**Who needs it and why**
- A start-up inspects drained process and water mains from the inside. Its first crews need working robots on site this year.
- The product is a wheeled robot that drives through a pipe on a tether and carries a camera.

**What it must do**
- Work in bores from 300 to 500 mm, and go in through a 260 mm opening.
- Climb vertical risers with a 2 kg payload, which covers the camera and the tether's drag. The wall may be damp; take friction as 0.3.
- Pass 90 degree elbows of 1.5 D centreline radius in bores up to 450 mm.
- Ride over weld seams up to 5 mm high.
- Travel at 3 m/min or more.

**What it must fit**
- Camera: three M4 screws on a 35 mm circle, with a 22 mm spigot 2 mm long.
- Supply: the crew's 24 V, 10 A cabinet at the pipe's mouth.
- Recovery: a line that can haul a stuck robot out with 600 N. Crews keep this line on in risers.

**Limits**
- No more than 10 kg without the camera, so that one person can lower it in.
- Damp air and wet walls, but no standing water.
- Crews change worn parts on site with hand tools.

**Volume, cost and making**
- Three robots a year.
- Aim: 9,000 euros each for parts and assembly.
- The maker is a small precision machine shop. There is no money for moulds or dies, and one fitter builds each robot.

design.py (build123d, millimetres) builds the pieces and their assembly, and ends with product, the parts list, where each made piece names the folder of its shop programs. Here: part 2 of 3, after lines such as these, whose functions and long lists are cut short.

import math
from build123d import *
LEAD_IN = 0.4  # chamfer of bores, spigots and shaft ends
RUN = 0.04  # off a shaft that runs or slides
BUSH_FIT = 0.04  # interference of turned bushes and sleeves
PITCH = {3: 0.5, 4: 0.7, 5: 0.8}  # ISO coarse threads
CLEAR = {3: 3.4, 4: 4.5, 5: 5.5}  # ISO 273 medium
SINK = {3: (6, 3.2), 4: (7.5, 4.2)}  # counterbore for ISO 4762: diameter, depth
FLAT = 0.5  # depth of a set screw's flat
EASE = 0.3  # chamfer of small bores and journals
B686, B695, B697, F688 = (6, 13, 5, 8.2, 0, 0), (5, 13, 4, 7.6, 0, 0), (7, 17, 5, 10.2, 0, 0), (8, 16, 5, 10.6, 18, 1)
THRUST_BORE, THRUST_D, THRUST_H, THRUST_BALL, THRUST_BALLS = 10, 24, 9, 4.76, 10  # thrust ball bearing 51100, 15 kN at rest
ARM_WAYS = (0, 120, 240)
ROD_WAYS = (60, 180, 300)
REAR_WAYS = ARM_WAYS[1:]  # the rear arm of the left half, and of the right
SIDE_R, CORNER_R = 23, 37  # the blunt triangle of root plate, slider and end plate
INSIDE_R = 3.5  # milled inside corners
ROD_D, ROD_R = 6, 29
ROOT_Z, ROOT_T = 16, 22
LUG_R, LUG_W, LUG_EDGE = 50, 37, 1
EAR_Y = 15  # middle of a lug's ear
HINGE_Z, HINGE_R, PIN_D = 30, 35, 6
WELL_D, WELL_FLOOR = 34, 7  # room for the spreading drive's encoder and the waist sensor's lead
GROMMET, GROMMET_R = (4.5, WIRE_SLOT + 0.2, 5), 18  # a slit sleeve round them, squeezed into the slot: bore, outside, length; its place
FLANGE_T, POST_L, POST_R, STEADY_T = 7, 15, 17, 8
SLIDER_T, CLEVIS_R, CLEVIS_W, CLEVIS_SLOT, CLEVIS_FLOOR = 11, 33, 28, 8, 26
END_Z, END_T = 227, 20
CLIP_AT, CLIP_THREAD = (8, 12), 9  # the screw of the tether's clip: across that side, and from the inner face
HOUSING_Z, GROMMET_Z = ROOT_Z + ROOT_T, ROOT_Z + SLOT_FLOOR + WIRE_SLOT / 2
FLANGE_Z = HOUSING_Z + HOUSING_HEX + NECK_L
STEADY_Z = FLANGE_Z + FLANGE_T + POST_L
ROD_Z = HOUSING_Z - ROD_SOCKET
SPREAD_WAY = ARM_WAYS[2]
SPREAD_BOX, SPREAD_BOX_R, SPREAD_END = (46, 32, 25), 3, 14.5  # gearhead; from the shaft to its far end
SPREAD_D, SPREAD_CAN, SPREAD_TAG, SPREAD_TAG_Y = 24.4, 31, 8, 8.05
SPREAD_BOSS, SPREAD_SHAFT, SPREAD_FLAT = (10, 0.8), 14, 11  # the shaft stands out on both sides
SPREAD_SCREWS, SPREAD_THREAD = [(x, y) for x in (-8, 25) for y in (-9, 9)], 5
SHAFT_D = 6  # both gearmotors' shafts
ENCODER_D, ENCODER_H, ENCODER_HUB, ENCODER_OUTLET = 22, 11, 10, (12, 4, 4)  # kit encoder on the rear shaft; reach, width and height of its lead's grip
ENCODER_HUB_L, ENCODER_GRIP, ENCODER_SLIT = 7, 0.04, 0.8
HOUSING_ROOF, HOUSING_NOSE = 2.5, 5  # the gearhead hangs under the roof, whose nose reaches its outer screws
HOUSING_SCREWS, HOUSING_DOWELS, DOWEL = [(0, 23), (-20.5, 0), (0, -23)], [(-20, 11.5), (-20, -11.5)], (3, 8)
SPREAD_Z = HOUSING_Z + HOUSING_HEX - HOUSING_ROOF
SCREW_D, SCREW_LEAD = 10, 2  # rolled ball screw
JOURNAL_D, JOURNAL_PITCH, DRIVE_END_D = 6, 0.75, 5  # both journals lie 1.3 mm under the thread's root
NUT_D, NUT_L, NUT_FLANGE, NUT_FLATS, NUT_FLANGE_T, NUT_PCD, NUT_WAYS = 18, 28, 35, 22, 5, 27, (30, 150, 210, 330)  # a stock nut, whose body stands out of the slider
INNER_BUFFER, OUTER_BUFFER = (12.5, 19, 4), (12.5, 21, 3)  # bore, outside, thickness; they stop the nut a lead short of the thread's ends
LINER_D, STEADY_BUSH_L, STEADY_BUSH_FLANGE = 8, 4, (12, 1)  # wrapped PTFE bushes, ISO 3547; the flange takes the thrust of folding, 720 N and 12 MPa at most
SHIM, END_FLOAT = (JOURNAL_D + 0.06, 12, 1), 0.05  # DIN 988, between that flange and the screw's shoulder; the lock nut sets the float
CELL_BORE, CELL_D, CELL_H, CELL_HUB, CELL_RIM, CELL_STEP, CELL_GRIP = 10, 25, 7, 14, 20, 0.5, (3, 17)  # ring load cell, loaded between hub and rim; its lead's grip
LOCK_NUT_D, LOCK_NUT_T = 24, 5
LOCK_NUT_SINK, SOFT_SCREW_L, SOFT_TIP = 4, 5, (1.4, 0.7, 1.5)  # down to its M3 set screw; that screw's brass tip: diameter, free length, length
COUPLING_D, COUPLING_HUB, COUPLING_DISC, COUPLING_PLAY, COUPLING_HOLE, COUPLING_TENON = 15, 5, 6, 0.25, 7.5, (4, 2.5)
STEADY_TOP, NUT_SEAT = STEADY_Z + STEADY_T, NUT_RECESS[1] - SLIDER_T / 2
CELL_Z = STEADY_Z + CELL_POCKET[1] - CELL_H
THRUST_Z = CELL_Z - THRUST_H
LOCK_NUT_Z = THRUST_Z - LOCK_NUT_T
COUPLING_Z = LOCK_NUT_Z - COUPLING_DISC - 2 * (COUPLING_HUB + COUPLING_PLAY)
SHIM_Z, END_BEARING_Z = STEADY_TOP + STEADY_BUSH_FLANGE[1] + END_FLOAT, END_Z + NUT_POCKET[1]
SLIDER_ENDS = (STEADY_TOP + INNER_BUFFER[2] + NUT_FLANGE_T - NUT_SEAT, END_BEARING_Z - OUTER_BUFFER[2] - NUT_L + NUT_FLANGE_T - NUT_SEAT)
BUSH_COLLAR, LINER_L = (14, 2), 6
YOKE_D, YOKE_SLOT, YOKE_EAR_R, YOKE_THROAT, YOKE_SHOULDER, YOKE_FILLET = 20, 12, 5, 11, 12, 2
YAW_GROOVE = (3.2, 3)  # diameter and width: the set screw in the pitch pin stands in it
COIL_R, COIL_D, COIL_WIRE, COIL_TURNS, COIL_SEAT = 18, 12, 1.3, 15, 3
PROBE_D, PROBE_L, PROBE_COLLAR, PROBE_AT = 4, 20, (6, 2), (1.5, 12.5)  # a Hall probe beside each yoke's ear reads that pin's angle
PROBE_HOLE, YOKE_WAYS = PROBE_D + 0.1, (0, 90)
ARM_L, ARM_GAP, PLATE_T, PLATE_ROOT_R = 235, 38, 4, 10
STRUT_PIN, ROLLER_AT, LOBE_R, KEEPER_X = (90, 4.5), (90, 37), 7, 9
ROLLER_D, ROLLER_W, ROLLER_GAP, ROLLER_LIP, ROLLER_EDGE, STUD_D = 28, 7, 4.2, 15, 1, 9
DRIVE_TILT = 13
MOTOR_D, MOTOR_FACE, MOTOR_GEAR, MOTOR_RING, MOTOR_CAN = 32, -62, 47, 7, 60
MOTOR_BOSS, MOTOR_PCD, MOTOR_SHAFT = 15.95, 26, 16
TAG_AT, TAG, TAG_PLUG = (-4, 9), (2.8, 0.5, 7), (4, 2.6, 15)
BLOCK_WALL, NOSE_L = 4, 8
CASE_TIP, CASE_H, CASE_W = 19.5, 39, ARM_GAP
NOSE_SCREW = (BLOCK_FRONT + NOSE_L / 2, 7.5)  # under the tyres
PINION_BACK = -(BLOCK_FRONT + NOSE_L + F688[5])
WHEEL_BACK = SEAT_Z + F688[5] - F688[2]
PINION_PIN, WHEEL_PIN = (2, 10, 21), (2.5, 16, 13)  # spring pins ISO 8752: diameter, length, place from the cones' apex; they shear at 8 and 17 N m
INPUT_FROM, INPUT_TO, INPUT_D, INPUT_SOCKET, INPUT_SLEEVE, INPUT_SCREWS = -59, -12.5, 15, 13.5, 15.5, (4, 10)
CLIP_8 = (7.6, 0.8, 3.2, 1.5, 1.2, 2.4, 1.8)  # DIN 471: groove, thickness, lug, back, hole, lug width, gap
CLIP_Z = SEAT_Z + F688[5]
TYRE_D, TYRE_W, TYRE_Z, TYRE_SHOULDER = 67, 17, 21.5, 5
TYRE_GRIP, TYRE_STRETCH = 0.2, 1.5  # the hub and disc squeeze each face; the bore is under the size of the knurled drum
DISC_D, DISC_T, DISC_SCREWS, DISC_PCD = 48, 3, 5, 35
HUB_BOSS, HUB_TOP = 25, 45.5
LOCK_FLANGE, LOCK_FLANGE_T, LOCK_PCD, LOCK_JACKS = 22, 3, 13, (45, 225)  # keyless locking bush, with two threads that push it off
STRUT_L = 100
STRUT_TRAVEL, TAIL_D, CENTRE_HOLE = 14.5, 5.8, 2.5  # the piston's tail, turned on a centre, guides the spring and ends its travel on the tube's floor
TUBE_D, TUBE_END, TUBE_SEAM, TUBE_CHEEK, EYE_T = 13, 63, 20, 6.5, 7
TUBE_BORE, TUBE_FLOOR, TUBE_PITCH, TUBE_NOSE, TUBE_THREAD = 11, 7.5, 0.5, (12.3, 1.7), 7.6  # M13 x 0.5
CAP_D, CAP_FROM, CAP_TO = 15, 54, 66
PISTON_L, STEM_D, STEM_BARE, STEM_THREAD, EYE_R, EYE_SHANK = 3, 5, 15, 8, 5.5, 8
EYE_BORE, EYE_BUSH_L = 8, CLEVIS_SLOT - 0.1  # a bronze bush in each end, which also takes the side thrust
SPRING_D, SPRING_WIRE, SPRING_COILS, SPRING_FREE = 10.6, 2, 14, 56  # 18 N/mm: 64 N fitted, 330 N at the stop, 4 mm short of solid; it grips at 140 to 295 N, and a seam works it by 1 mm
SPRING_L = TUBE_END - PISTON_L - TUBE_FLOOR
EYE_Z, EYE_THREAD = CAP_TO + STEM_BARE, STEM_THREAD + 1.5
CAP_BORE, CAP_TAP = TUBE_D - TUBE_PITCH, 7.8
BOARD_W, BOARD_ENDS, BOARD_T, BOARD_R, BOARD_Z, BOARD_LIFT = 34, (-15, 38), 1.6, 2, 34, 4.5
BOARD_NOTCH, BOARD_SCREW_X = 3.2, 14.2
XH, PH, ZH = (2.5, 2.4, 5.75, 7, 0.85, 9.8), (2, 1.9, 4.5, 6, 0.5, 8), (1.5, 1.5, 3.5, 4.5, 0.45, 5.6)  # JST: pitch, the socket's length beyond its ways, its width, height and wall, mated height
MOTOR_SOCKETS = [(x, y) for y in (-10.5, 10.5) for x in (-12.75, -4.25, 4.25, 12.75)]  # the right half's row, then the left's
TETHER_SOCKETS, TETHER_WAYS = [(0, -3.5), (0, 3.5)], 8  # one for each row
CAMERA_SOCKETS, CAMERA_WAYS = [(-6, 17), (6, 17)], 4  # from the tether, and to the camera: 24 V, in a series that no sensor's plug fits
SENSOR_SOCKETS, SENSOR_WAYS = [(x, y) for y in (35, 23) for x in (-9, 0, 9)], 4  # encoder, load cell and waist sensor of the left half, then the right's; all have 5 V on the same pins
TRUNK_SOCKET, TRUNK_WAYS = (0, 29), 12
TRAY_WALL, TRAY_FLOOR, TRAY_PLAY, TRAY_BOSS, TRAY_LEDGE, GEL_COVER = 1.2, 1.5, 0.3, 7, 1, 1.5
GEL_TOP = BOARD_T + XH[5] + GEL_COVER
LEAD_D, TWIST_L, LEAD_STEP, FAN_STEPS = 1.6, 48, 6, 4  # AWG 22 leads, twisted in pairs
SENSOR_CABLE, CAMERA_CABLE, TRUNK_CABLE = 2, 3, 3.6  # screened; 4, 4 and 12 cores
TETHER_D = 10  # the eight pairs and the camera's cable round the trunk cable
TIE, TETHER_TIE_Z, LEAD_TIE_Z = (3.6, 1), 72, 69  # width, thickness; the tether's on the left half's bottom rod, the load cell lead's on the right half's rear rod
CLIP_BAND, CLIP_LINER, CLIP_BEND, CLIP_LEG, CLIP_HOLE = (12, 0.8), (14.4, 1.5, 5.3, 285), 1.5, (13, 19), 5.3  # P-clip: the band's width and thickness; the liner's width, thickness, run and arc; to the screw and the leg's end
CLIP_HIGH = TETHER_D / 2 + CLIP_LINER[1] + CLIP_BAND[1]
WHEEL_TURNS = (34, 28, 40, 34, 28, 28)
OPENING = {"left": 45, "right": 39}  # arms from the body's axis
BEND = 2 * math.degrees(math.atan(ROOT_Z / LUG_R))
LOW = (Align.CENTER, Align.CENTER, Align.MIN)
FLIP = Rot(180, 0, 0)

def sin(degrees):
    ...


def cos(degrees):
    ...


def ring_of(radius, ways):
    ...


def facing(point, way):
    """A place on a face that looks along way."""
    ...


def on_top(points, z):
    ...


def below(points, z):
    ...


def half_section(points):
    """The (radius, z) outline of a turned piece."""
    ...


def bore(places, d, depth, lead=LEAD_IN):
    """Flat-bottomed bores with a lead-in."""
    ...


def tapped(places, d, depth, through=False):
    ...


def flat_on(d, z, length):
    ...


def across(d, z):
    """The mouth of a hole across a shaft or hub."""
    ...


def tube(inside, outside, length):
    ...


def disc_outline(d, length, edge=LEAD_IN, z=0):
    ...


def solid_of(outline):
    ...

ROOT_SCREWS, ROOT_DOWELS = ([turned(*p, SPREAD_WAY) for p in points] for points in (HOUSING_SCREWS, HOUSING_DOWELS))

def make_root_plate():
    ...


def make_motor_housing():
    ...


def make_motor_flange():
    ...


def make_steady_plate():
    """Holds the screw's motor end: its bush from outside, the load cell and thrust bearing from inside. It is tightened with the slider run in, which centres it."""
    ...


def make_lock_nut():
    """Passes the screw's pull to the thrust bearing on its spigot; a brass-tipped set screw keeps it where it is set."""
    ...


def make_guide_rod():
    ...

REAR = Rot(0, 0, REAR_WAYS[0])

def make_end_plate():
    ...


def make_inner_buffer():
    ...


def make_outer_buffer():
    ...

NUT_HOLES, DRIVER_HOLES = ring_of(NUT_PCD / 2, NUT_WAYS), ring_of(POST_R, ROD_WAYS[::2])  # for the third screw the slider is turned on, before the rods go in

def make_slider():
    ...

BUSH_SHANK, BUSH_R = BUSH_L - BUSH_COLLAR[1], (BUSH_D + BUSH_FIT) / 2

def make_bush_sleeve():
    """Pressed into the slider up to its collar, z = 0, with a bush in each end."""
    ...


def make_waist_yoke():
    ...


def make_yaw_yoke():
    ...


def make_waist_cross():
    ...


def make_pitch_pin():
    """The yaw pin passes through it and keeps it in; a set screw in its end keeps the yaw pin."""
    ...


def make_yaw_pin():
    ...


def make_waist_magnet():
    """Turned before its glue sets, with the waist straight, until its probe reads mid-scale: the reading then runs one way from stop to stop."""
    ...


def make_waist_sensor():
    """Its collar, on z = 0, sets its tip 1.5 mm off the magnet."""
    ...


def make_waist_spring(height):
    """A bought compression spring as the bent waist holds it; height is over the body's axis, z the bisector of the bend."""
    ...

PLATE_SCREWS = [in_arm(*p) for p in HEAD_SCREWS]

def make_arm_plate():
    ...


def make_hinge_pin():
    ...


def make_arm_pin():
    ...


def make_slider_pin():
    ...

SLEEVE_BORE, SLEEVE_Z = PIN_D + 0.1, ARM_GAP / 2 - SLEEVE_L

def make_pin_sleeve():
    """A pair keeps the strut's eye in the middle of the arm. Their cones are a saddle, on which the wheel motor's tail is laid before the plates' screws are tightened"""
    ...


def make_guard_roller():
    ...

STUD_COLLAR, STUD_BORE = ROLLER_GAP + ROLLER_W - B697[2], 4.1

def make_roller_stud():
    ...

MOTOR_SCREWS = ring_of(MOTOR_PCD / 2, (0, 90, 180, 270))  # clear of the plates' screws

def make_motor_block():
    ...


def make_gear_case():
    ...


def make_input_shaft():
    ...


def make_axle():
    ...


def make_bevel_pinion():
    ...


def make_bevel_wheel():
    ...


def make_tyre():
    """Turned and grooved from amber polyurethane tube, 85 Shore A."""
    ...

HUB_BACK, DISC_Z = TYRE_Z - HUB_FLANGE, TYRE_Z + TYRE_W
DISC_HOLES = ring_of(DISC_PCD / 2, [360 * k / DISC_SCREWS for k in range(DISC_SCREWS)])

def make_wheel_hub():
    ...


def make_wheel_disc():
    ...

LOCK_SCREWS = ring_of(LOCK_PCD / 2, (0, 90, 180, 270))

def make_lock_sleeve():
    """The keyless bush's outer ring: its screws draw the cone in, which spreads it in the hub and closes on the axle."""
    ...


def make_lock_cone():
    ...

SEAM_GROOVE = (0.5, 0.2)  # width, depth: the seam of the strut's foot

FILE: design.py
TUBE_TOP = [(TUBE_D / 2, TUBE_END - TUBE_NOSE[1] - 0.5), (TUBE_NOSE[0] / 2, TUBE_END - TUBE_NOSE[1]), (TUBE_NOSE[0] / 2, TUBE_END)]


def make_strut_tube():
    with BuildPart() as part:
        with BuildSketch(Plane.XZ):
            with BuildLine():
                Polyline((TUBE_D / 2, 0), *TUBE_TOP, (0, TUBE_END), (0, -TUBE_D / 2))
                CenterArc((0, 0), TUBE_D / 2, -90, 90)
            make_face()
            with Locations((TUBE_D / 2, TUBE_SEAM)):
                Rectangle(2 * SEAM_GROOVE[1], SEAM_GROOVE[0], mode=Mode.SUBTRACT)
        revolve(axis=Axis.Z)
        with Locations(*[(0, s * (EYE_T + TUBE_D) / 2, TUBE_CHEEK - TUBE_D) for s in (1, -1)]):
            Box(2 * TUBE_D, TUBE_D, 2 * TUBE_D, mode=Mode.SUBTRACT)
        bore([Pos(0, 0, TUBE_END)], TUBE_BORE, TUBE_END - TUBE_FLOOR, EASE)
        bore([facing((0, s * EYE_T / 2, 0), (0, s, 0)) for s in (1, -1)], EYE_BORE, EYE_T / 2, EASE)
    return part.part


CAP_OUTLINE = disc_outline(CAP_D, CAP_TO - CAP_FROM, LEAD_IN, CAP_FROM)


def make_strut_cap():
    with BuildPart() as part:
        revolve(solid_of(CAP_OUTLINE), Axis.Z)
        mouth = [Pos(0, 0, CAP_FROM) * FLIP]
        bore(mouth, TUBE_D, CAP_TAP, 0)
        bore(mouth, CAP_BORE, TUBE_END - CAP_FROM, 0)
        bore(mouth, STEM_D, CAP_TO - CAP_FROM, 0)
    return part.part


PISTON_R, STEM_R, STEM_RELIEF = TUBE_BORE / 2 - RUN, STEM_D / 2 - RUN, (3, 1.5)  # with room for the hard anodising of tube and cap
TAIL_Z, PISTON_Z = TUBE_FLOOR + STRUT_TRAVEL, TUBE_END - PISTON_L
TAIL_OUTLINE = [(TAIL_D / 2 - LEAD_IN, TAIL_Z), (TAIL_D / 2, TAIL_Z + LEAD_IN), (TAIL_D / 2, PISTON_Z), (PISTON_R - EASE, PISTON_Z), (PISTON_R, PISTON_Z + EASE)]
STEM_OUTLINE = [(PISTON_R, TUBE_END), (STEM_R, TUBE_END), (STEM_R, EYE_Z), (2, EYE_Z), (2, EYE_Z + STEM_THREAD - 0.5), (1.5, EYE_Z + STEM_THREAD)]


def make_strut_piston():
    with BuildPart() as part:
        revolve(solid_of(TAIL_OUTLINE + STEM_OUTLINE), Axis.Z)
        with Locations((0, 0, TAIL_Z)):
            Cone(CENTRE_HOLE / 2, 0, CENTRE_HOLE / 2, align=LOW, mode=Mode.SUBTRACT)
        with BuildSketch(Plane.XZ):
            with Locations((STEM_RELIEF[0] / 2, EYE_Z)):
                Rectangle(STEM_D, STEM_RELIEF[1], align=Align.MIN)
        revolve(axis=Axis.Z, mode=Mode.SUBTRACT)
    return part.part


def eye_outline():
    """x runs back toward the strut."""
    with BuildSketch() as sketch:
        Circle(EYE_R)
        Rectangle(STRUT_L - EYE_Z, EYE_SHANK, align=(Align.MIN, Align.CENTER))
        fillet([v for v in sketch.vertices() if 0 < v.X < EYE_R], INSIDE_R)
    return sketch.sketch


def make_strut_eye():
    with BuildPart() as part:
        extrude(eye_outline(), EYE_T / 2, both=True)
        bore([Pos(0, 0, EYE_T / 2), Pos(0, 0, -EYE_T / 2) * FLIP], EYE_BORE, EYE_T / 2, EASE)
        tapped([facing((STRUT_L - EYE_Z, 0, 0), (1, 0, 0))], 4, EYE_THREAD)
    return part.part


EYE_BUSH_OUTLINE = disc_outline(EYE_BORE + BUSH_FIT, EYE_BUSH_L, 0.2, -EYE_BUSH_L / 2)


def make_strut_bush():
    with BuildPart() as part:
        revolve(solid_of(EYE_BUSH_OUTLINE), Axis.Z)
        bore([Pos(0, 0, EYE_BUSH_L / 2), Pos(0, 0, -EYE_BUSH_L / 2) * FLIP], PIN_D, EYE_BUSH_L / 2, 0.2)
    return part.part


def make_strut_spring():
    return tube(SPRING_D - 2 * SPRING_WIRE, SPRING_D, SPRING_L)


# ================================================================ junction board

BOARD_HOLES = [(-BOARD_SCREW_X, 0), (BOARD_SCREW_X, 0)]
BOARD_SOCKETS = [(XH, 2, MOTOR_SOCKETS), (XH, TETHER_WAYS, TETHER_SOCKETS), (PH, CAMERA_WAYS, CAMERA_SOCKETS), (ZH, SENSOR_WAYS, SENSOR_SOCKETS), (ZH, TRUNK_WAYS, [TRUNK_SOCKET])]


def board_outline(margin=0):
    with BuildSketch() as sketch:
        with Locations((0, sum(BOARD_ENDS) / 2)):
            RectangleRounded(BOARD_W + 2 * margin, BOARD_ENDS[1] - BOARD_ENDS[0] + 2 * margin, BOARD_R + margin)
    return sketch.sketch


def make_junction_board():
    with BuildPart() as part:
        with BuildSketch():
            add(board_outline())
            with Locations((-BOARD_W / 2, 0), (BOARD_W / 2, 0)):
                SlotCenterToCenter(BOARD_W - 2 * BOARD_SCREW_X, BOARD_NOTCH, mode=Mode.SUBTRACT)
        extrude(amount=BOARD_T)
    return part.part


def tray_room():
    """The tray's inside. The board lies on z = 0, on the screws' bosses and a ledge at each end."""
    under = BOARD_LIFT - TRAY_FLOOR
    with BuildPart() as part:
        extrude(Pos(0, 0, -under) * board_outline(TRAY_PLAY), under + GEL_TOP, dir=(0, 0, 1))
        with BuildSketch():
            with Locations((-BOARD_W / 2, 0), (BOARD_W / 2, 0)):
                SlotCenterToCenter(BOARD_W - 2 * BOARD_SCREW_X, TRAY_BOSS)
            with Locations(*[(0, end) for end in BOARD_ENDS]):
                Rectangle(BOARD_W - 4 * BOARD_R, 2 * TRAY_LEDGE)
        extrude(amount=-under, mode=Mode.SUBTRACT)
    return part.part


def make_board_tray():
    with BuildPart() as part:
        extrude(Pos(0, 0, -BOARD_LIFT) * board_outline(TRAY_PLAY + TRAY_WALL), BOARD_LIFT + GEL_TOP, dir=(0, 0, 1))
        add(tray_room(), mode=Mode.SUBTRACT)
        bore(on_top(BOARD_HOLES, 0), CLEAR[3], BOARD_LIFT, 0)
    return part.part


def make_potting_gel():
    """Poured when all is plugged and tried. It stays soft: a plug is drawn or pushed in through it, and it closes again."""
    with BuildPart() as part:
        add(tray_room())
        add(make_junction_board(), mode=Mode.SUBTRACT)
        bore(on_top(BOARD_HOLES, BOARD_T + SINK[3][1]), SINK[3][0], BOARD_T + SINK[3][1], 0)
        for (pitch, beyond, width, _, _, mated), ways, places in BOARD_SOCKETS:
            with Locations(*on_top(places, BOARD_T)):
                Box(pitch * ways + beyond, width, mated, align=LOW, mode=Mode.SUBTRACT)
        leads = [(x + (k - (ways - 1) / 2) * XH[0], y) for series, ways, places in BOARD_SOCKETS if series == XH for x, y in places for k in range(ways)]
        for series, d, places in [(XH, LEAD_D, leads), (PH, CAMERA_CABLE, CAMERA_SOCKETS[:1]), (ZH, SENSOR_CABLE, SENSOR_SOCKETS), (ZH, TRUNK_CABLE, [TRUNK_SOCKET])]:
            bore(on_top(places, GEL_TOP), d + 0.2, GEL_TOP - BOARD_T - series[5], 0)
    return part.part


def jst_plug(series, ways):
    """Keyed by its rib; z = 0 is the board's top."""
    pitch, beyond, width, _, wall, mated = series
    with BuildPart() as part:
        with BuildSketch(Plane.XY.offset(2)):
            Rectangle(pitch * ways + beyond - 2 * wall + 0.04, width - 2 * wall)  # its friction lock grips the socket
            Rectangle(pitch / 2, width / 2 - 0.1, align=(Align.CENTER, Align.MIN))
        extrude(amount=mated - 2)
    return part.part


def jst_socket(series, ways):
    pitch, beyond, width, height, wall, _ = series
    with BuildPart() as part:
        Box(pitch * ways + beyond, width, height, align=LOW)
        with BuildSketch(Plane.XY.offset(2)):
            Rectangle(pitch * ways + beyond - 2 * wall, width - 2 * wall)
            Rectangle(pitch / 2 + 0.1, width, align=(Align.CENTER, Align.MIN))
        extrude(amount=height, mode=Mode.SUBTRACT)
    return part.part


# ================================================================ bought parts

KEY = {3: 2.5, 4: 3, 5: 4}


def socket(across, top, depth):
    with BuildSketch(Plane.XY.offset(top)) as sketch:
        RegularPolygon(across / 2, 6, major_radius=False)
    extrude(sketch.sketch, -depth, mode=Mode.SUBTRACT)


def shank(d, length):
    return [(0, -length), (0.38 * d, -length), (d / 2, 0.12 * d - length)]


def cap_screw(d, length):
    head = 1.5 * d + 1
    with BuildPart() as part:
        revolve(half_section([*shank(d, length), (d / 2, 0), (head / 2, 0), (head / 2, 0.9 * d), (0.45 * head, d), (0, d)]), Axis.Z)
        socket(KEY[d], d, 0.55 * d)
    return part.part


def button_screw(d, length):
    head, high = 1.9 * d, 0.55 * d
    with BuildPart() as part:
        with BuildSketch(Plane.XZ):
            with BuildLine():
                Polyline((0.2 * head, high), (0, high), *shank(d, length), (d / 2, 0), (head / 2, 0), (head / 2, 0.15 * high))
                RadiusArc((head / 2, 0.15 * high), (0.2 * head, high), -0.6 * head)
            make_face()
        revolve(axis=Axis.Z)
        socket(KEY[d] - 0.5, high, 0.6 * high)
    return part.part


def sunk_screw(d, length):
    with BuildPart() as part:
        revolve(half_section([*shank(d, length), (d / 2, -0.62 * d), (1.12 * d, 0), (0, 0)]), Axis.Z)
        socket(KEY[d] - 1, 0, 0.4 * d)
    return part.part


def set_screw(d, length):
    with BuildPart() as part:
        revolve(half_section([*shank(d, length), (d / 2, 0), (0, 0)]), Axis.Z)
        socket(d / 2, 0, 1.5)
    return part.part


def make_set_screw_tip():
    with BuildPart() as part:
        Cylinder(SOFT_TIP[0] / 2, SOFT_TIP[2], align=LOW)
    return part.part


def make_lock_nut_set_screw():
    with BuildPart() as part:
        revolve(solid_of(disc_outline(3, SOFT_SCREW_L - SOFT_TIP[1], EASE, SOFT_TIP[1])), Axis.Z)
        Cylinder(SOFT_TIP[0] / 2, SOFT_TIP[2], align=LOW, mode=Mode.SUBTRACT)
        socket(1.5, SOFT_SCREW_L, 1.8)
    return part.part


def spring_pin(size):
    """ISO 8752 as it sits in its hole, about its middle; the slot lies in the line of the load."""
    d, length, _ = size
    with BuildPart() as part:
        revolve(solid_of(disc_outline(d, length, 0.1 * d, -length / 2)), Axis.Z)
        Cylinder(0.3 * d, length, mode=Mode.SUBTRACT)
        Box(0.12 * d, d, length, align=(Align.CENTER, Align.MIN, Align.CENTER), mode=Mode.SUBTRACT)
    return part.part


def make_dowel():
    with BuildPart() as part:
        revolve(solid_of(disc_outline(*DOWEL, EASE)), Axis.Z)
    return part.part


def inner_ring(size):
    return tube(size[0], size[3], size[2])


def outer_ring(size):
    """With its balls and shields; a flange lies at the top."""
    _, outside, width, inside, flange, thick = size
    top = [(outside / 2, width - thick), (flange / 2, width - thick), (flange / 2, width)] if flange else [(outside / 2, width)]
    shield, lip = inside / 2 + 0.1, outside / 2 - 0.14 * (outside - size[0])
    with BuildPart() as part:
        revolve(half_section([(shield, 0.3), (lip, 0.3), (lip, 0), (outside / 2, 0), *top, (lip, width), (lip, width - 0.3), (shield, width - 0.3)]), Axis.Z)
    return part.part


THRUST_RACE = (THRUST_BORE + THRUST_D) / 4


def thrust_washer(hole, outside):
    """Its back lies on z = 0."""
    with BuildPart() as part:
        add(tube(hole, outside, (THRUST_H - 0.55 * THRUST_BALL) / 2))
        with Locations((0, 0, THRUST_H / 2 + 0.02 * THRUST_BALL - 0.02)):
            Torus(THRUST_RACE, 0.52 * THRUST_BALL, mode=Mode.SUBTRACT)
    return part.part


def make_thrust_balls():
    """In their cage, about their middle."""
    with BuildPart() as part:
        Cylinder(THRUST_RACE + 0.58 * THRUST_BALL, 0.35 * THRUST_BALL)
        Cylinder(THRUST_RACE - 0.58 * THRUST_BALL, THRUST_H, mode=Mode.SUBTRACT)
        with PolarLocations(THRUST_RACE, THRUST_BALLS):
            Sphere(THRUST_BALL / 2)
    return part.part


def circlip(size):
    groove, thick, lug, back, hole, wide, gap = size
    inner, apart = groove / 2, (gap + wide) / 2
    with BuildPart() as part:
        with BuildSketch():
            with Locations((0, 0.2 * back)):
                Circle(inner + 0.8 * back)
            with Locations((-apart, -0.6 * inner), (apart, -0.6 * inner)):
                Rectangle(wide, inner + lug, align=(Align.CENTER, Align.MAX))
            Circle(inner + lug, mode=Mode.INTERSECT)
            Circle(inner, mode=Mode.SUBTRACT)
            Rectangle(gap, inner + 2 * lug, align=(Align.CENTER, Align.MAX), mode=Mode.SUBTRACT)
            down = math.sqrt((inner + lug - hole) ** 2 - apart**2)
            with Locations((-apart, -down), (apart, -down)):
                Circle(hole / 2, mode=Mode.SUBTRACT)
        extrude(amount=thick)
    return part.part


def make_linear_bush():
    with BuildPart() as part:
        revolve(solid_of(disc_outline(LINER_D, LINER_L, EASE)), Axis.Z)
        bore([Pos(0, 0, LINER_L), FLIP], ROD_D + RUN, LINER_L / 2, 0.2)
    return part.part


def make_steady_bush():
    """z = 0 is the flange's seat."""
    flange, thick = STEADY_BUSH_FLANGE
    with BuildPart() as part:
        revolve(solid_of(disc_outline(LINER_D, STEADY_BUSH_L, 0.2, thick - STEADY_BUSH_L)), Axis.Z)
        Cylinder(flange / 2, thick, align=LOW)
        bore([Pos(0, 0, thick)], JOURNAL_D + RUN, STEADY_BUSH_L, 0.2)
    return part.part


THREAD_FROM, THREAD_TO, SCREW_TO = SHIM_Z + SHIM[2], END_BEARING_Z, END_BEARING_Z + B686[2]


def make_lead_screw():
    drive_end = disc_outline(DRIVE_END_D, COUPLING_HUB, EASE, LOCK_NUT_Z - COUPLING_HUB)[:2] + [(DRIVE_END_D / 2, LOCK_NUT_Z)]
    with BuildPart() as part:
        revolve(solid_of(drive_end), Axis.Z)
        flat_on(DRIVE_END_D, LOCK_NUT_Z - COUPLING_HUB / 2, COUPLING_HUB)
        revolve(solid_of(disc_outline(JOURNAL_D, SCREW_TO - LOCK_NUT_Z, LEAD_IN, LOCK_NUT_Z)), Axis.Z)
        revolve(solid_of(disc_outline(SCREW_D, THREAD_TO - THREAD_FROM, 0.6, THREAD_FROM)), Axis.Z)
    return part.part


def make_lead_nut():
    """A ball nut without preload, whose play takes the slider's tilt; z = 0 is the flange's seat."""
    with BuildPart() as part:
        with BuildSketch():
            Circle(NUT_FLANGE / 2)
            Rectangle(NUT_FLANGE, NUT_FLATS, mode=Mode.INTERSECT)
        extrude(amount=-NUT_FLANGE_T)
        revolve(solid_of(disc_outline(NUT_D, NUT_L, 0.8, -NUT_FLANGE_T)), Axis.Z)
        bore([Pos(0, 0, NUT_L - NUT_FLANGE_T)], SCREW_D + 0.4, NUT_L, 0)
        bore(on_top(NUT_HOLES, 0), CLEAR[4], NUT_FLANGE_T, 0)
    return part.part


CELL_OUTLET = facing((CELL_GRIP[1], 0, CELL_H / 2), (1, 0, 0))


def make_load_cell():
    with BuildPart() as part:
        revolve(half_section([(CELL_BORE / 2, CELL_STEP), (CELL_RIM / 2, CELL_STEP), (CELL_RIM / 2, 0), (CELL_D / 2, 0), (CELL_D / 2, CELL_H - CELL_STEP), (CELL_HUB / 2, CELL_H - CELL_STEP),
                              (CELL_HUB / 2, CELL_H), (CELL_BORE / 2, CELL_H)]), Axis.Z)
        with Locations(CELL_OUTLET * FLIP):
            Cylinder(CELL_GRIP[0] / 2, CELL_GRIP[1] - CELL_RIM / 2, align=LOW)
    return part.part


def coupling_hub(hole):
    """z = 0 is its back; its tenon and set screw lie along x."""
    with BuildPart() as part:
        Cylinder(COUPLING_D / 2, COUPLING_HUB, align=LOW)
        with BuildSketch(Plane.XY.offset(COUPLING_HUB)):
            Circle(COUPLING_D / 2)
            Rectangle(COUPLING_D, COUPLING_TENON[0], mode=Mode.INTERSECT)
            Circle(COUPLING_HOLE / 2, mode=Mode.SUBTRACT)
        extrude(amount=COUPLING_TENON[1])
        bore([FLIP], hole, COUPLING_HUB, EASE)
        tapped([across(COUPLING_D, COUPLING_HUB / 2)], 3, COUPLING_D / 2, through=True)
    return part.part


def make_coupling_disc():
    width, depth = COUPLING_TENON
    with BuildPart() as part:
        add(tube(COUPLING_HOLE, COUPLING_D, COUPLING_DISC))
        with Locations(Pos(), Pos(0, 0, COUPLING_DISC) * Rot(0, 0, 90)):
            Box(COUPLING_D, width, 2 * depth, mode=Mode.SUBTRACT)
    return part.part


FACE_THREAD, BOSS_H = 6, 2


def gearhead(d, length, boss, holes):
    """Its face lies on z = 0 and the shaft points to +z."""
    with BuildPart() as part:
        revolve(solid_of(disc_outline(d, length, 0.4, -length)), Axis.Z)
        Cylinder(boss / 2, BOSS_H, align=LOW)
        bore([Pos(0, 0, BOSS_H)], SHAFT_D + 0.1, BOSS_H + FACE_THREAD, 0)
        tapped(on_top(holes, 0), 3, FACE_THREAD, through=True)
    return part.part


def motor_shaft(length):
    with BuildPart() as part:
        revolve(solid_of(disc_outline(SHAFT_D, length + FACE_THREAD, 0.3, -FACE_THREAD)), Axis.Z)
        flat_on(SHAFT_D, length, 2 * (length - 2 * BOSS_H))
    return part.part


MOTOR_TAIL = -(MOTOR_GEAR + MOTOR_RING + MOTOR_CAN)
MOTOR_TAGS = [(s * TAG_AT[1], TAG_AT[0]) for s in (1, -1)]


def make_wheel_motor_ring():
    with BuildPart() as part:
        revolve(solid_of(disc_outline(MOTOR_D, MOTOR_RING, 0.2, -MOTOR_GEAR - MOTOR_RING)), Axis.Z)
    return part.part


def make_wheel_motor_can():
    with BuildPart() as part:
        revolve(solid_of(disc_outline(MOTOR_D, MOTOR_CAN, 0.5, MOTOR_TAIL)), Axis.Z)
        with Locations((0, 0, MOTOR_TAIL)):
            Cylinder(5, 2)  # rear bearing
        with Locations(*on_top(MOTOR_TAGS, MOTOR_TAIL - TAG[2] / 2)):
            Box(TAG[1], TAG[0], TAG[2])
    return part.part


def make_tag_plug():
    """Insulated 2.8 mm flat receptacle, DIN 46247; z = 0 is its mouth."""
    with BuildPart() as part:
        with BuildSketch():
            RectangleRounded(TAG_PLUG[1], TAG_PLUG[0], 0.8)
        extrude(amount=-TAG_PLUG[2])
        Box(TAG[1] - 0.04, TAG[0], 2 * TAG[2], mode=Mode.SUBTRACT)  # its rolled lips pinch the tag
    return part.part


def cable_tie(d):
    """Drawn round a guide rod, at the origin, and the cable beside it."""
    wide, thick = TIE
    rod, bundle = ROD_D / 2 - 0.02, d / 2
    lean = math.degrees(math.asin((bundle - rod) / (bundle + rod)))
    with BuildPart() as part:
        with BuildSketch():
            with BuildLine():
                small, large = CenterArc((0, 0), rod, 90 + lean, 180 - 2 * lean), CenterArc((rod + bundle, 0), bundle, -90 - lean, 180 + 2 * lean)
                Line(small @ 1, large @ 0)
                Line(large @ 1, small @ 0)
            room = make_face()
            offset(amount=thick)
            with Locations((rod + bundle, -bundle - thick - 1.5)):
                Rectangle(5, 4)  # head
            add(room, mode=Mode.SUBTRACT)
        extrude(amount=wide / 2, both=True)
    return part.part


def make_tether_clip():
    """The band of a P-clip, closed: it lies on z = 0, the tether runs along y, the screw is at +x."""
    (wide, thick), (screw, end) = CLIP_BAND, CLIP_LEG
    loop, bend, upper = CLIP_HIGH - thick / 2, CLIP_BEND + thick / 2, 1.5 * thick + 0.2
    fall = math.degrees(math.asin((CLIP_HIGH - upper - bend) / (loop + bend)))
    with BuildPart() as part:
        with BuildLine(Plane.XZ) as path:
            Line((end, thick / 2), (0, thick / 2))
            CenterArc((0, CLIP_HIGH), loop, -90, -270 - fall)
            CenterArc(((loop + bend) * cos(fall), upper + bend), bend, 180 - fall, 90 + fall)
            Line(((loop + bend) * cos(fall), upper), (end, upper))
        with BuildSketch(Plane(origin=(end, 0, thick / 2), x_dir=(0, 1, 0), z_dir=(-1, 0, 0))):
            Rectangle(wide, thick)
        sweep(path=path.line)
        bore([Pos(screw, 0, CLIP_HIGH)], CLIP_HOLE, CLIP_HIGH, 0)
        fillet(part.edges().filter_by(Axis.Z).group_by(Axis.X)[-1], 0.4 * wide)
    return part.part


def make_tether_clip_liner():
    (band, thick), (wide, liner, run, arc) = CLIP_BAND, CLIP_LINER
    with BuildPart() as part:
        with BuildSketch(Plane.YZ) as channel:
            with Locations((0, liner / 2)):
                Rectangle(wide, liner + 2 * thick)
            with Locations((0, thick / 2)):
                Rectangle(band + 0.1, thick + 0.1, mode=Mode.SUBTRACT)
            Rectangle(band - 4, 2 * thick, mode=Mode.SUBTRACT)
        extrude(amount=run)
        revolve(channel.sketch, Axis((0, 0, CLIP_HIGH), (0, 1, 0)), arc)
        split(bisect_by=Plane.XY)  # the screw presses its lips flat
    return part.part


SPREAD_TAIL = Plane(origin=(SPREAD_END - SPREAD_BOX[0] - SPREAD_CAN, 0, -SPREAD_BOX[2] / 2), x_dir=(0, 1, 0), z_dir=(1, 0, 0)).location  # z runs into the can
SPREAD_TAGS, SPREAD_HOLES = [(s * SPREAD_TAG_Y, 0) for s in (1, -1)], [(-x, y) for x, y in SPREAD_SCREWS]
ENCODER_Z = SPREAD_Z - SPREAD_BOX[2] - ENCODER_H


def make_spread_gearhead():
    """Its face lies on z = 0, and its motor toward -x."""
    length, width, height = SPREAD_BOX
    with BuildPart() as part:
        with BuildSketch():
            with Locations((SPREAD_END - length / 2, 0)):
                RectangleRounded(length, width, SPREAD_BOX_R)
        extrude(amount=-height)
        Cylinder(SPREAD_BOSS[0] / 2, SPREAD_BOSS[1], align=LOW)
        bore([Pos(0, 0, SPREAD_BOSS[1])], SHAFT_D + 0.1, height + SPREAD_BOSS[1], 0)
        tapped(on_top(SPREAD_HOLES, 0), 3, SPREAD_THREAD, through=True)
    return part.part


def make_spread_motor_can():
    with BuildPart() as part:
        with Locations(SPREAD_TAIL):
            Cylinder(SPREAD_D / 2, SPREAD_CAN, align=LOW)
        fillet(part.faces().sort_by(Axis.X)[0].edges(), 1.5)
        with Locations(SPREAD_TAIL):
            Cylinder(0.2 * SPREAD_D, 4.8)  # rear bearing
    return part.part


def make_spread_motor_tags():
    with BuildPart() as part:
        with Locations(*[SPREAD_TAIL * p for p in on_top(SPREAD_TAGS, -SPREAD_TAG / 2)]):
            Box(TAG[1], TAG[0], SPREAD_TAG)
            Cylinder(0.6, TAG[0], rotation=(0, 90, 0), mode=Mode.SUBTRACT)
    return part.part


def make_spread_motor_shaft():
    length = SPREAD_BOX[2] + 2 * SPREAD_SHAFT
    with BuildPart() as part:
        revolve(solid_of(disc_outline(SHAFT_D, length, z=SPREAD_SHAFT - length)), Axis.Z)
        for end in (SPREAD_SHAFT, SPREAD_SHAFT - length):
            flat_on(SHAFT_D, end, 2 * SPREAD_FLAT)
    return part.part


def make_spread_encoder():
    """Its self-adhesive base is at the top."""
    with BuildPart() as part:
        Cylinder(ENCODER_D / 2, ENCODER_H, align=LOW)
        with Locations((0, 0, GROMMET_Z - ENCODER_Z)):
            Box(*ENCODER_OUTLET, align=(Align.MIN, Align.CENTER, Align.CENTER))
        bore([FLIP], ENCODER_HUB + 0.2, ENCODER_H, 0)
    return part.part


def make_spread_encoder_hub():
    """Slit, so that it is pushed on by hand; the shaft's flat turns it."""
    with BuildPart() as part:
        with BuildSketch():
            Circle(ENCODER_HUB / 2)
            Circle((SHAFT_D - ENCODER_GRIP) / 2, mode=Mode.SUBTRACT)
            Rectangle(ENCODER_HUB, ENCODER_SLIT, align=(Align.MAX, Align.CENTER), mode=Mode.SUBTRACT)
        extrude(amount=ENCODER_HUB_L)
        with BuildSketch():
            Circle(SHAFT_D / 2)
            with Locations((SHAFT_D - FLAT, 0)):
                Rectangle(SHAFT_D, SHAFT_D, mode=Mode.INTERSECT)
        extrude(amount=ENCODER_HUB_L)
    return part.part



def solve(function, low, high):
    """The zero of a function that changes sign between low and high."""
    for _ in range(50):
        middle = (low + high) / 2
        low, high = (middle, high) if (function(middle) > 0) == (function(low) > 0) else (low, middle)
    return low


def arm_pin_at(opening):
    """Radius and z of the strut's pin in the arm."""
    x, y = STRUT_PIN
    return HINGE_R + x * sin(opening) + y * cos(opening), HINGE_Z + x * cos(opening) - y * sin(opening)


def slider_at(opening, give=0):
    r, z = arm_pin_at(opening)
    return z + math.sqrt((STRUT_L - give) ** 2 - (r - CLEVIS_R) ** 2)


def strut_lean(opening):
    """From the body's axis."""
    return math.degrees(math.asin((arm_pin_at(opening)[0] - CLEVIS_R) / STRUT_L))

def waist_height(opening, tilt):
    """Over the floor, for a half that stands on its lower tyres."""
    r, z = HINGE_R + ARM_L * sin(opening), HINGE_Z + ARM_L * cos(opening)
    upright, shoulder = sin(120) * cos(tilt), TYRE_Z + TYRE_W + TYRE_GRIP - TYRE_SHOULDER
    return r / 2 * cos(tilt) - z * sin(tilt) + shoulder * upright + (TYRE_D / 2 - TYRE_SHOULDER) * math.sqrt(1 - upright**2) + TYRE_SHOULDER


LEFT_TILT = solve(lambda t: waist_height(OPENING["left"], t) - waist_height(OPENING["right"], BEND - t), 0, BEND)
TILT = {"left": LEFT_TILT, "right": BEND - LEFT_TILT}
WAIST = (0, 0, waist_height(OPENING["left"], LEFT_TILT))
OPENINGS = [solve(lambda a: slider_at(a) - z, 0, 80) for z in SLIDER_ENDS[::-1]]  # 10 to 63 degrees: it folds to 230 mm, and grips in pipes of 255 to 550 mm

if __name__ == "__main__":
    def frame(origin, x, z):
        return Plane(origin=origin, x_dir=x, z_dir=z).location

    def up(z):
        return Pos(0, 0, z)

    def both(z, x=0, y=0):
        """A place on each side of an arm's middle plane, looking outward."""
        return [Pos(x, y, z), Pos(x, y, -z) * FLIP]

    SIDES = ("left", "right")
    halves = [frame(WAIST, (-s * sin(TILT[side]), 0, cos(TILT[side])), (s * cos(TILT[side]), 0, sin(TILT[side]))) for side, s in zip(SIDES, (-1, 1))]
    sliders = [h * up(slider_at(OPENING[side])) for side, h in zip(SIDES, halves)]
    rears = [h * Rot(0, 0, a) for h, a in zip(halves, REAR_WAYS)]
    housings = [h * Rot(0, 0, SPREAD_WAY) for h in halves]  # the right half's motor lies to the rear, the left's to the front, clear of the board
    spreads, encoders, cells = [h * up(SPREAD_Z) * Rot(0, 0, 180) for h in housings], [r * up(ENCODER_Z) for r in rears], [r * up(CELL_Z) for r in rears]
    screws = [h * Rot(0, 0, a) for h, a in zip(halves, (240, 120))]  # the set screws toward the front
    spins = [s * Rot(0, 0, 90) for s in screws]
    motor_hubs, screw_hubs = [s * up(COUPLING_Z) for s in spins], [s * up(LOCK_NUT_Z) * FLIP for s in screws]
    nut_locks = [s * across(JOURNAL_D, LOCK_NUT_Z + LOCK_NUT_T / 2) for s in screws]
    yokes = [h * Rot(0, 0, a) for h, a in zip(halves, YOKE_WAYS)]
    probes = [y * Pos(*PROBE_AT, ROOT_Z + WELL_FLOOR) for y in yokes]
    ends = [r * REAR.inverse() * up(END_Z) for r in rears]  # both eyes toward the rear
    ARM_NAMES = ["left top", "left rear", "left front", "right top", "right front", "right rear"]
    arms, struts, clevises = [], [], []
    for side, h in zip(SIDES, halves):
        opening, (r, z), foot = OPENING[side], arm_pin_at(OPENING[side]), slider_at(OPENING[side])
        for a in ARM_WAYS:
            arms.append(h * Rot(0, 0, a) * frame((HINGE_R, 0, HINGE_Z), (sin(opening), 0, cos(opening)), (0, 1, 0)))
            struts.append(h * Rot(0, 0, a) * frame((CLEVIS_R, 0, foot), (z - foot, 0, CLEVIS_R - r), (r - CLEVIS_R, 0, z - foot)))
            clevises.append(h * Rot(0, 0, a) * frame((CLEVIS_R, 0, foot), (1, 0, 0), (0, 1, 0)))
    drives = [a * Pos(ARM_L, 0, 0) * Rot(0, 0, -DRIVE_TILT) for a in arms]
    motors = [d * frame((MOTOR_FACE, 0, 0), (0, 0, -1), (1, 0, 0)) for d in drives]
    tails = [(m * up(MOTOR_TAIL), MOTOR_TAGS) for m in motors] + [(m * SPREAD_TAIL, SPREAD_TAGS) for m in spreads]
    inputs = [m * up(INPUT_FROM - MOTOR_FACE) for m in motors]
    pinions = [d * frame((0, 0, 0), (0, 0, -1), (-1, 0, 0)) for d in drives]
    noses = [d * frame((-PINION_BACK - F688[2], 0, 0), (0, 1, 0), (1, 0, 0)) for d in drives]
    gears = [d * Rot(0, 0, 180) for d in drives]  # the pin's hole faces the case's mouth
    wheels = [d * p * Rot(0, 0, turn) for d, turn in zip(drives, WHEEL_TURNS) for p in both(0)]
    axle_seats = [d * p for d in drives for p in both(WHEEL_BACK)]
    hinge_seats = [a * p for a in arms for p in both(ARM_GAP / 2)]
    rollers = [a * p for a in arms for p in both(ARM_GAP / 2 + PLATE_T, *ROLLER_AT)]
    hinges = [h * Rot(0, 0, a) * frame((HINGE_R, 0, HINGE_Z), (0, 0, 1), (0, 1, 0)) for h in halves for a in ARM_WAYS]
    end_seats = [h * up(END_BEARING_Z) for h in halves]
    pitch_axis, yaw_axis = halves[1] * frame((0, 0, 0), (1, 0, 0), (0, 1, 0)), halves[1] * facing((0, 0, 0), (1, 0, 0))
    at_rods = [Rot(0, 0, a) * Pos(ROD_R, 0, 0) for a in ROD_WAYS]
    at_posts = on_top(ring_of(POST_R, ROD_WAYS), 0)
    bisector = Pos(*WAIST) * Rot(0, (TILT["left"] - TILT["right"]) / 2, 0)
    board = rears[0] * frame((LUG_R + BOARD_LIFT, 0, BOARD_Z), (0, 1, 0), (1, 0, 0))
    clip = rears[0] * frame((SIDE_R, CLIP_AT[0] + CLIP_LEG[0], END_Z + CLIP_AT[1]), (0, -1, 0), (1, 0, 0))
    clip_seat = clip * Pos(CLIP_LEG[0], 0, 2 * CLIP_BAND[1] + 0.2)
    tie = halves[0] * at_rods[1] * up(TETHER_TIE_Z)
    lead_tie = halves[1] * at_rods[2] * up(LEAD_TIE_Z) * Rot(0, 0, -90) * FLIP
    cabinet_plugs = [frame((-290, y, 2.05), (0, -1, 0), (-1, 0, 0)) for y in (520, 490)]
    cabinet_signals, cabinet_camera = (frame((-290, y, z), (0, -1, 0), (-1, 0, 0)) for y, z in ((550, 1.3), (575, 1.75)))
    outer_face = ARM_GAP / 2 + PLATE_T

    root_plate, housing, motor_flange, steady_plate = make_root_plate(), make_motor_housing(), make_motor_flange(), make_steady_plate()
    guide_rod, end_plate, slider, bush_sleeve = make_guide_rod(), make_end_plate(), make_slider(), make_bush_sleeve()
    inner_buffer, outer_buffer, lower_spring = make_inner_buffer(), make_outer_buffer(), make_waist_spring(-COIL_R / 2)
    arm_plate, hinge_pin, arm_pin, slider_pin, pin_sleeve = make_arm_plate(), make_hinge_pin(), make_arm_pin(), make_slider_pin(), make_pin_sleeve()
    roller, stud, block, case, input_shaft, axle = make_guard_roller(), make_roller_stud(), make_motor_block(), make_gear_case(), make_input_shaft(), make_axle()
    pinion, bevel_wheel, tyre, hub, disc = make_bevel_pinion(), make_bevel_wheel(), make_tyre(), make_wheel_hub(), make_wheel_disc()
    lock_sleeve, lock_cone, lead_screw, lead_nut, linear_bush = make_lock_sleeve(), make_lock_cone(), make_lead_screw(), make_lead_nut(), make_linear_bush()
    strut_tube, strut_cap, piston, eye, strut_spring = make_strut_tube(), make_strut_cap(), make_strut_piston(), make_strut_eye(), make_strut_spring()
    wheel_head, wheel_ring, wheel_can, wheel_shaft = gearhead(MOTOR_D, MOTOR_GEAR, MOTOR_BOSS, MOTOR_SCREWS), make_wheel_motor_ring(), make_wheel_motor_can(), motor_shaft(MOTOR_SHAFT)
    spread_head, spread_can, spread_tags, spread_shaft = make_spread_gearhead(), make_spread_motor_can(), make_spread_motor_tags(), make_spread_motor_shaft()
    encoder, encoder_hub, load_cell = make_spread_encoder(), make_spread_encoder_hub(), make_load_cell()
    motor_hub, coupling_disc, screw_hub = coupling_hub(SHAFT_D), make_coupling_disc(), coupling_hub(DRIVE_END_D)
    soft_screw, soft_tip = make_lock_nut_set_screw(), make_set_screw_tip()
    steady_bush, shim, dowel = make_steady_bush(), tube(*SHIM), make_dowel()
    inner, outer = ({size: ring(size) for size in (B686, B695, B697, F688)} for ring in (inner_ring, outer_ring))
    housing_washer, thrust_balls, shaft_washer = thrust_washer(THRUST_BORE + 1, THRUST_D), make_thrust_balls(), thrust_washer(THRUST_BORE, THRUST_D - 0.2)
    cap = {size: cap_screw(*size) for size in [(3, 6), (3, 8), (3, 10), (3, 12), (3, 16), (3, 35), (4, 8), (4, 10), (4, 16), (4, 25)]}
    button = {size: button_screw(*size) for size in [(3, 4), (3, 5), (3, 6), (4, 6), (4, 12), (5, 10)]}
    grub = {size: set_screw(*size) for size in [(3, 5), (3, 8), (4, 5)]}
    washer_3, washer_4, post = tube(3.2, 7, 0.5), tube(4.3, 9, 0.8), tube(3.2, 6, POST_L)
    clip_8, lock_nut, yoke_screw, grommet = circlip(CLIP_8), make_lock_nut(), sunk_screw(5, 12), tube(*GROMMET)
    strut_bush, pinion_pin, wheel_pin, probe, magnet = make_strut_bush(), spring_pin(PINION_PIN), spring_pin(WHEEL_PIN), make_waist_sensor(), make_waist_magnet()
    tag_plug, motor_socket, motor_plug, tether_socket, tether_plug = make_tag_plug(), jst_socket(XH, 2), jst_plug(XH, 2), jst_socket(XH, TETHER_WAYS), jst_plug(XH, TETHER_WAYS)
    sensor_socket, sensor_plug, trunk_plug = jst_socket(ZH, SENSOR_WAYS), jst_plug(ZH, SENSOR_WAYS), jst_plug(ZH, TRUNK_WAYS)
    camera_socket, camera_plug = jst_socket(PH, CAMERA_WAYS), jst_plug(PH, CAMERA_WAYS)

    def on_flat(d, length, z, depth=FLAT):
        return facing((d / 2 - depth + length, 0, z), (1, 0, 0))

    def through_hub(pin):
        return frame((0, 0, pin[2]), (0, 0, 1), (1, 0, 0))

    assembly = Compound(children=[
        *[h * up(ROOT_Z) * root_plate for h in halves],  # Root plate
        yokes[0] * make_waist_yoke(),  # Waist yoke-1
        yokes[1] * make_yaw_yoke(),  # Yaw yoke-1
        *[h * up(ROOT_Z + WELL_FLOOR) * yoke_screw for h in halves],  # Yoke screw
        halves[1] * make_waist_cross(),  # Waist cross-1
        yaw_axis * make_yaw_pin(),  # Yaw pin-1
        pitch_axis * make_pitch_pin(),  # Pitch pin-1
        pitch_axis * up(YAW_GROOVE[0] / 2 + 8) * grub[3, 8],  # Cross set screw-1
        *[axis * FLIP * up(YOKE_D / 2) * magnet for axis in (pitch_axis, yaw_axis)],  # Waist magnet
        *[p * probe for p in probes],  # Waist sensor
        bisector * make_waist_spring(COIL_R),  # Upper waist spring-1
        *[bisector * Pos(0, s * COIL_R * sin(120), 0) * lower_spring for s in (1, -1)],  # Lower waist spring
        *[h * up(HOUSING_Z) * housing for h in housings],  # Motor housing
        *[h * p * dowel for h in halves for p in on_top(ROOT_DOWELS, HOUSING_Z - DOWEL[1] / 2)],  # Housing dowel
        *[h * p * cap[4, 25] for h in halves for p in below(ROOT_SCREWS, ROOT_Z + SINK[4][1])],  # Housing screw
        *[m * spread_head for m in spreads],  # Spread gearhead
        *[m * spread_can for m in spreads],  # Spread motor
        *[m * spread_tags for m in spreads],  # Spread motor tags
        *[s * up(SPREAD_Z) * spread_shaft for s in spins],  # Spread motor shaft
        *[m * p * cap[3, 6] for m in spreads for p in on_top(SPREAD_HOLES, HOUSING_ROOF)],  # Gearhead screw
        *[p * encoder for p in encoders],  # Spread encoder
        *[s * up(ENCODER_Z) * encoder_hub for s in spins],  # Spread encoder hub
        *[r * facing((GROMMET_R, 0, GROMMET_Z), (1, 0, 0)) * grommet for r in rears],  # Grommet
        *[h * up(FLANGE_Z) * motor_flange for h in halves],  # Motor flange
        *[p * motor_hub for p in motor_hubs],  # Coupling motor hub
        *[p * up(COUPLING_HUB + COUPLING_PLAY) * coupling_disc for p in motor_hubs],  # Coupling disc
        *[p * screw_hub for p in screw_hubs],  # Coupling screw hub
        *[p * on_flat(d, 5, COUPLING_HUB / 2) * grub[3, 5] for hubs in zip(motor_hubs, screw_hubs) for p, d in zip(hubs, (SHAFT_D, DRIVE_END_D))],  # Coupling set screw
        *[h * up(FLANGE_Z + FLANGE_T) * p * post for h in halves for p in at_posts],  # Post
        *[r * up(STEADY_Z) * steady_plate for r in rears],  # Steady plate
        *[h * up(STEADY_TOP) * p * cap[3, 35] for h in halves for p in at_posts],  # Post screw
        *[h * up(STEADY_TOP) * steady_bush for h in halves],  # Steady bush
        *[h * up(SHIM_Z) * shim for h in halves],  # Thrust shim
        *[h * up(STEADY_TOP) * inner_buffer for h in halves],  # Inner buffer
        *[p * load_cell for p in cells],  # Load cell
        *[h * up(THRUST_Z) * shaft_washer for h in halves],  # Thrust bearing inner
        *[h * up(THRUST_Z + THRUST_H / 2) * thrust_balls for h in halves],  # Thrust bearing balls
        *[h * up(CELL_Z) * FLIP * housing_washer for h in halves],  # Thrust bearing outer
        *[s * up(LOCK_NUT_Z) * lock_nut for s in screws],  # Lock nut
        *[p * soft_screw for p in nut_locks],  # Lock nut set screw
        *[p * soft_tip for p in nut_locks],  # Set screw tip
        *[h * up(ROD_Z) * p * guide_rod for h in halves for p in at_rods],  # Guide rod
        *[h * up(ROOT_Z + SINK[3][1]) * p * FLIP * cap[3, 16] for h in halves for p in at_rods],  # Root rod screw
        *[s * lead_screw for s in screws],  # Lead screw
        *[s * up(NUT_SEAT) * lead_nut for s in sliders],  # Lead nut
        *[s * slider for s in sliders],  # Slider
        *[s * p * button[4, 12] for s in sliders for p in below(NUT_HOLES, NUT_SEAT - NUT_FLANGE_T)],  # Nut screw
        *[s * p * up(SLIDER_T / 2) * bush_sleeve for s in sliders for p in at_rods],  # Bush sleeve
        *[s * p * up(SLIDER_T / 2) * q * linear_bush for s in sliders for p in at_rods for q in (up(BUSH_COLLAR[1] - LINER_L), up(-BUSH_SHANK))],  # Linear bush
        *[p * up(-OUTER_BUFFER[2]) * outer_buffer for p in end_seats],  # Outer buffer
        *[e * end_plate for e in ends],  # End plate
        *[h * up(END_Z + END_T - SINK[3][1]) * p * cap[3, 12] for h in halves for p in at_rods],  # End rod screw
        *[p * outer[B686] for p in end_seats],  # End bearing outer
        *[p * inner[B686] for p in end_seats],  # End bearing inner
        *[p * hinge_pin for p in hinges],  # Hinge pin
        *[p * on_flat(PIN_D, 5, EAR_Y) * grub[3, 5] for p in hinges],  # Hinge set screw
        *[p * inner[B695] for p in hinge_seats],  # Hinge bearing inner
        *[p * outer[B695] for p in hinge_seats],  # Hinge bearing outer
        *[p * up(B695[2]) * washer_3 for p in hinge_seats],  # Hinge washer
        *[p * up(B695[2] + 0.5) * button[3, 5] for p in hinge_seats],  # Hinge screw
        *[a * up(z) * arm_plate for a in arms for z in (ARM_GAP / 2, -outer_face)],  # Arm plate
        *[a * p * button[3, 4] for a in arms for p in both(outer_face, KEEPER_X)],  # Keeper screw
        *[a * p * cap[4, 10] for a in arms for p in on_top(PLATE_SCREWS, outer_face) + below(PLATE_SCREWS, -outer_face)],  # Plate screw
        *[p * stud for p in rollers],  # Roller stud
        *[p * up(STUD_COLLAR) * inner[B697] for p in rollers],  # Roller bearing inner
        *[p * up(STUD_COLLAR) * outer[B697] for p in rollers],  # Roller bearing outer
        *[p * up(ROLLER_GAP) * roller for p in rollers],  # Guard roller
        *[p * up(ROLLER_GAP + ROLLER_W) * washer_4 for p in rollers],  # Roller washer
        *[p * up(ROLLER_GAP + ROLLER_W + 0.8) * cap[4, 16] for p in rollers],  # Roller screw
        *[a * Pos(*STRUT_PIN, 0) * arm_pin for a in arms],  # Arm pin
        *[a * p * pin_sleeve for a in arms for p in both(SLEEVE_Z, *STRUT_PIN)],  # Pin sleeve
        *[a * p * button[4, 6] for a in arms for p in both(outer_face, *STRUT_PIN)],  # Arm pin screw
        *[c * slider_pin for c in clevises],  # Slider pin
        *[c * p * button[4, 6] for c in clevises for p in both(CLEVIS_W / 2)],  # Slider pin screw
        *[s * strut_tube for s in struts],  # Strut tube
        *[s * strut_cap for s in struts],  # Strut cap
        *[s * up(TUBE_FLOOR) * strut_spring for s in struts],  # Strut spring
        *[s * piston for s in struts],  # Strut piston
        *[s * frame((0, 0, STRUT_L), (0, 0, -1), (0, 1, 0)) * eye for s in struts],  # Strut eye
        *[s * facing((0, 0, z), (0, 1, 0)) * strut_bush for s in struts for z in (0, STRUT_L)],  # Strut bush
        *[d * block for d in drives],  # Motor block
        *[m * wheel_head for m in motors],  # Wheel gearhead
        *[m * wheel_ring for m in motors],  # Wheel motor flange
        *[m * wheel_can for m in motors],  # Wheel motor
        *[m * wheel_shaft for m in motors],  # Wheel motor shaft
        *[tail * p * tag_plug for tail, tags in tails for p in on_top(tags, -1)],  # Tag plug
        *[m * p * cap[3, 8] for m in motors for p in on_top(MOTOR_SCREWS, BLOCK_WALL)],  # Motor screw
        *[p * input_shaft for p in inputs],  # Input shaft
        *[p * on_flat(SHAFT_D, 5, z) * grub[4, 5] for p in inputs for z in INPUT_SCREWS],  # Input set screw
        *[p * outer[F688] for p in noses],  # Input bearing outer
        *[p * inner[F688] for p in noses],  # Input bearing inner
        *[p * pinion for p in pinions],  # Bevel pinion
        *[p * through_hub(PINION_PIN) * pinion_pin for p in pinions],  # Pinion pin
        *[d * case for d in drives],  # Gear case
        *[d * p * button[3, 6] for d in drives for p in both(CASE_W / 2, *NOSE_SCREW)],  # Case screw
        *[g * axle for g in gears],  # Axle
        *[g * bevel_wheel for g in gears],  # Bevel wheel
        *[g * through_hub(WHEEL_PIN) * wheel_pin for g in gears],  # Bevel pin
        *[p * outer[F688] for p in axle_seats],  # Axle bearing outer
        *[p * inner[F688] for p in axle_seats],  # Axle bearing inner
        *[w * up(CLIP_Z) * clip_8 for w in wheels],  # Axle circlip
        *[w * hub for w in wheels],  # Wheel hub
        *[w * up(TYRE_Z + TYRE_W / 2) * tyre for w in wheels],  # Tyre
        *[w * up(DISC_Z) * disc for w in wheels],  # Wheel disc
        *[w * p * cap[4, 8] for w in wheels for p in on_top(DISC_HOLES, DISC_Z + DISC_T)],  # Disc screw
        *[w * up(HUB_TOP) * lock_sleeve for w in wheels],  # Lock sleeve
        *[w * up(HUB_TOP) * lock_cone for w in wheels],  # Lock cone
        *[w * p * cap[3, 10] for w in wheels for p in on_top(LOCK_SCREWS, HUB_TOP + LOCK_FLANGE_T)],  # Lock screw
        board * make_junction_board(),  # Junction board-1
        board * make_board_tray(),  # Board tray-1
        board * make_potting_gel(),  # Potting gel-1
        *[board * p * cap[3, 12] for p in on_top(BOARD_HOLES, BOARD_T)],  # Board screw
        *[board * p * motor_socket for p in on_top(MOTOR_SOCKETS, BOARD_T)],  # Motor socket
        *[board * p * motor_plug for p in on_top(MOTOR_SOCKETS, BOARD_T)],  # Motor plug
        *[board * p * tether_socket for p in on_top(TETHER_SOCKETS, BOARD_T)],  # Tether socket
        *[board * p * tether_plug for p in on_top(TETHER_SOCKETS, BOARD_T)],  # Tether plug
        *[board * p * sensor_socket for p in on_top(SENSOR_SOCKETS, BOARD_T)],  # Sensor socket
        *[board * p * sensor_plug for p in on_top(SENSOR_SOCKETS, BOARD_T)],  # Sensor plug
        board * Pos(*TRUNK_SOCKET, BOARD_T) * jst_socket(ZH, TRUNK_WAYS),  # Trunk socket-1
        board * Pos(*TRUNK_SOCKET, BOARD_T) * trunk_plug,  # Trunk plug-1
        *[board * p * camera_socket for p in on_top(CAMERA_SOCKETS, BOARD_T)],  # Camera socket
        board * Pos(*CAMERA_SOCKETS[0], BOARD_T) * camera_plug,  # Camera plug-1
        tie * cable_tie(TETHER_D),  # Cable tie-1
        lead_tie * cable_tie(SENSOR_CABLE),  # Lead tie-1
        clip * make_tether_clip(),  # Tether clip-1
        clip * make_tether_clip_liner(),  # Tether clip liner-1
        clip_seat * tube(5.3, 10, 1),  # Clip washer-1
        clip_seat * up(1) * button[5, 10],  # Clip screw-1
        *[p * tether_plug for p in cabinet_plugs],  # Cabinet plug
        cabinet_signals * trunk_plug,  # Cabinet signal plug-1
        cabinet_camera * camera_plug,  # Cabinet camera plug-1
    ])

    # ============================================================ pieces

    def made(name, material, finish, **more):
        return {name: {"folder": name.lower().replace(" ", "_"), "material": material, "finish": finish, **more}}

    def unit(name, material, finish, grams, **more):
        return {"bought": name, "material": material, "finish": finish, "grams": grams, **more}

    def thread(male, d, start, end, pitch=None):
        return {"male": male, "d": d, "pitch": pitch or PITCH[d], "from": list(start), "to": list(end)}

    def face_threads(holes, top=0, depth=FACE_THREAD):
        return [thread(False, 3, (x, y, top), (x, y, top - depth)) for x, y in holes]

    ALU, STRONG, STAINLESS, BLACK, BARE = "aluminium 6061-T6", "aluminium 7075-T6", "stainless steel 303", "#1e1e21 anodised aluminium", "aluminium"
    TEMPERED = "stainless steel 420"  # hardened, tempered to 34 HRC and ground
    TOUGH = "alloy steel 42CrMo4"  # quenched and tempered as sold; blackened and greased
    LINED, SOFT_SCREW = "mild steel strip with sintered bronze and PTFE lining", "set screw with brass tip M3 x 5, socket 1.5"
    WHEEL_MOTOR = "planetary gear motor 32 mm, 24 V, 40 rpm, 1 N m, 0.6 A"
    SPREAD_MOTOR = "worm gear motor 24 V 30 rpm, 0.5 N m, 46 x 32, two 6 mm shafts"
    ENCODER = "kit encoder 22 mm, slit push-on hub for a 6 mm D shaft, adhesive base, 100 lines, 5 V 25 mA, with flying lead"
    THRUST, P_CLIP = "thrust ball bearing 51100, 10 x 24 x 9", "P-clip 10 mm, band 12 wide, rubber-lined steel, M5"
    LOCK, LEAD = "keyless locking bush 6 x 20, aluminium, clamps with 4 screws M3, 4 N m", f"ball screw and nut 10 x 2, thread {THREAD_TO - THREAD_FROM:.0f} long, 2.4 kN, ends machined to drawing"
    COIL = "compression spring 1.3 x 12 x 52 free length, 15 turns, yellow zinc"
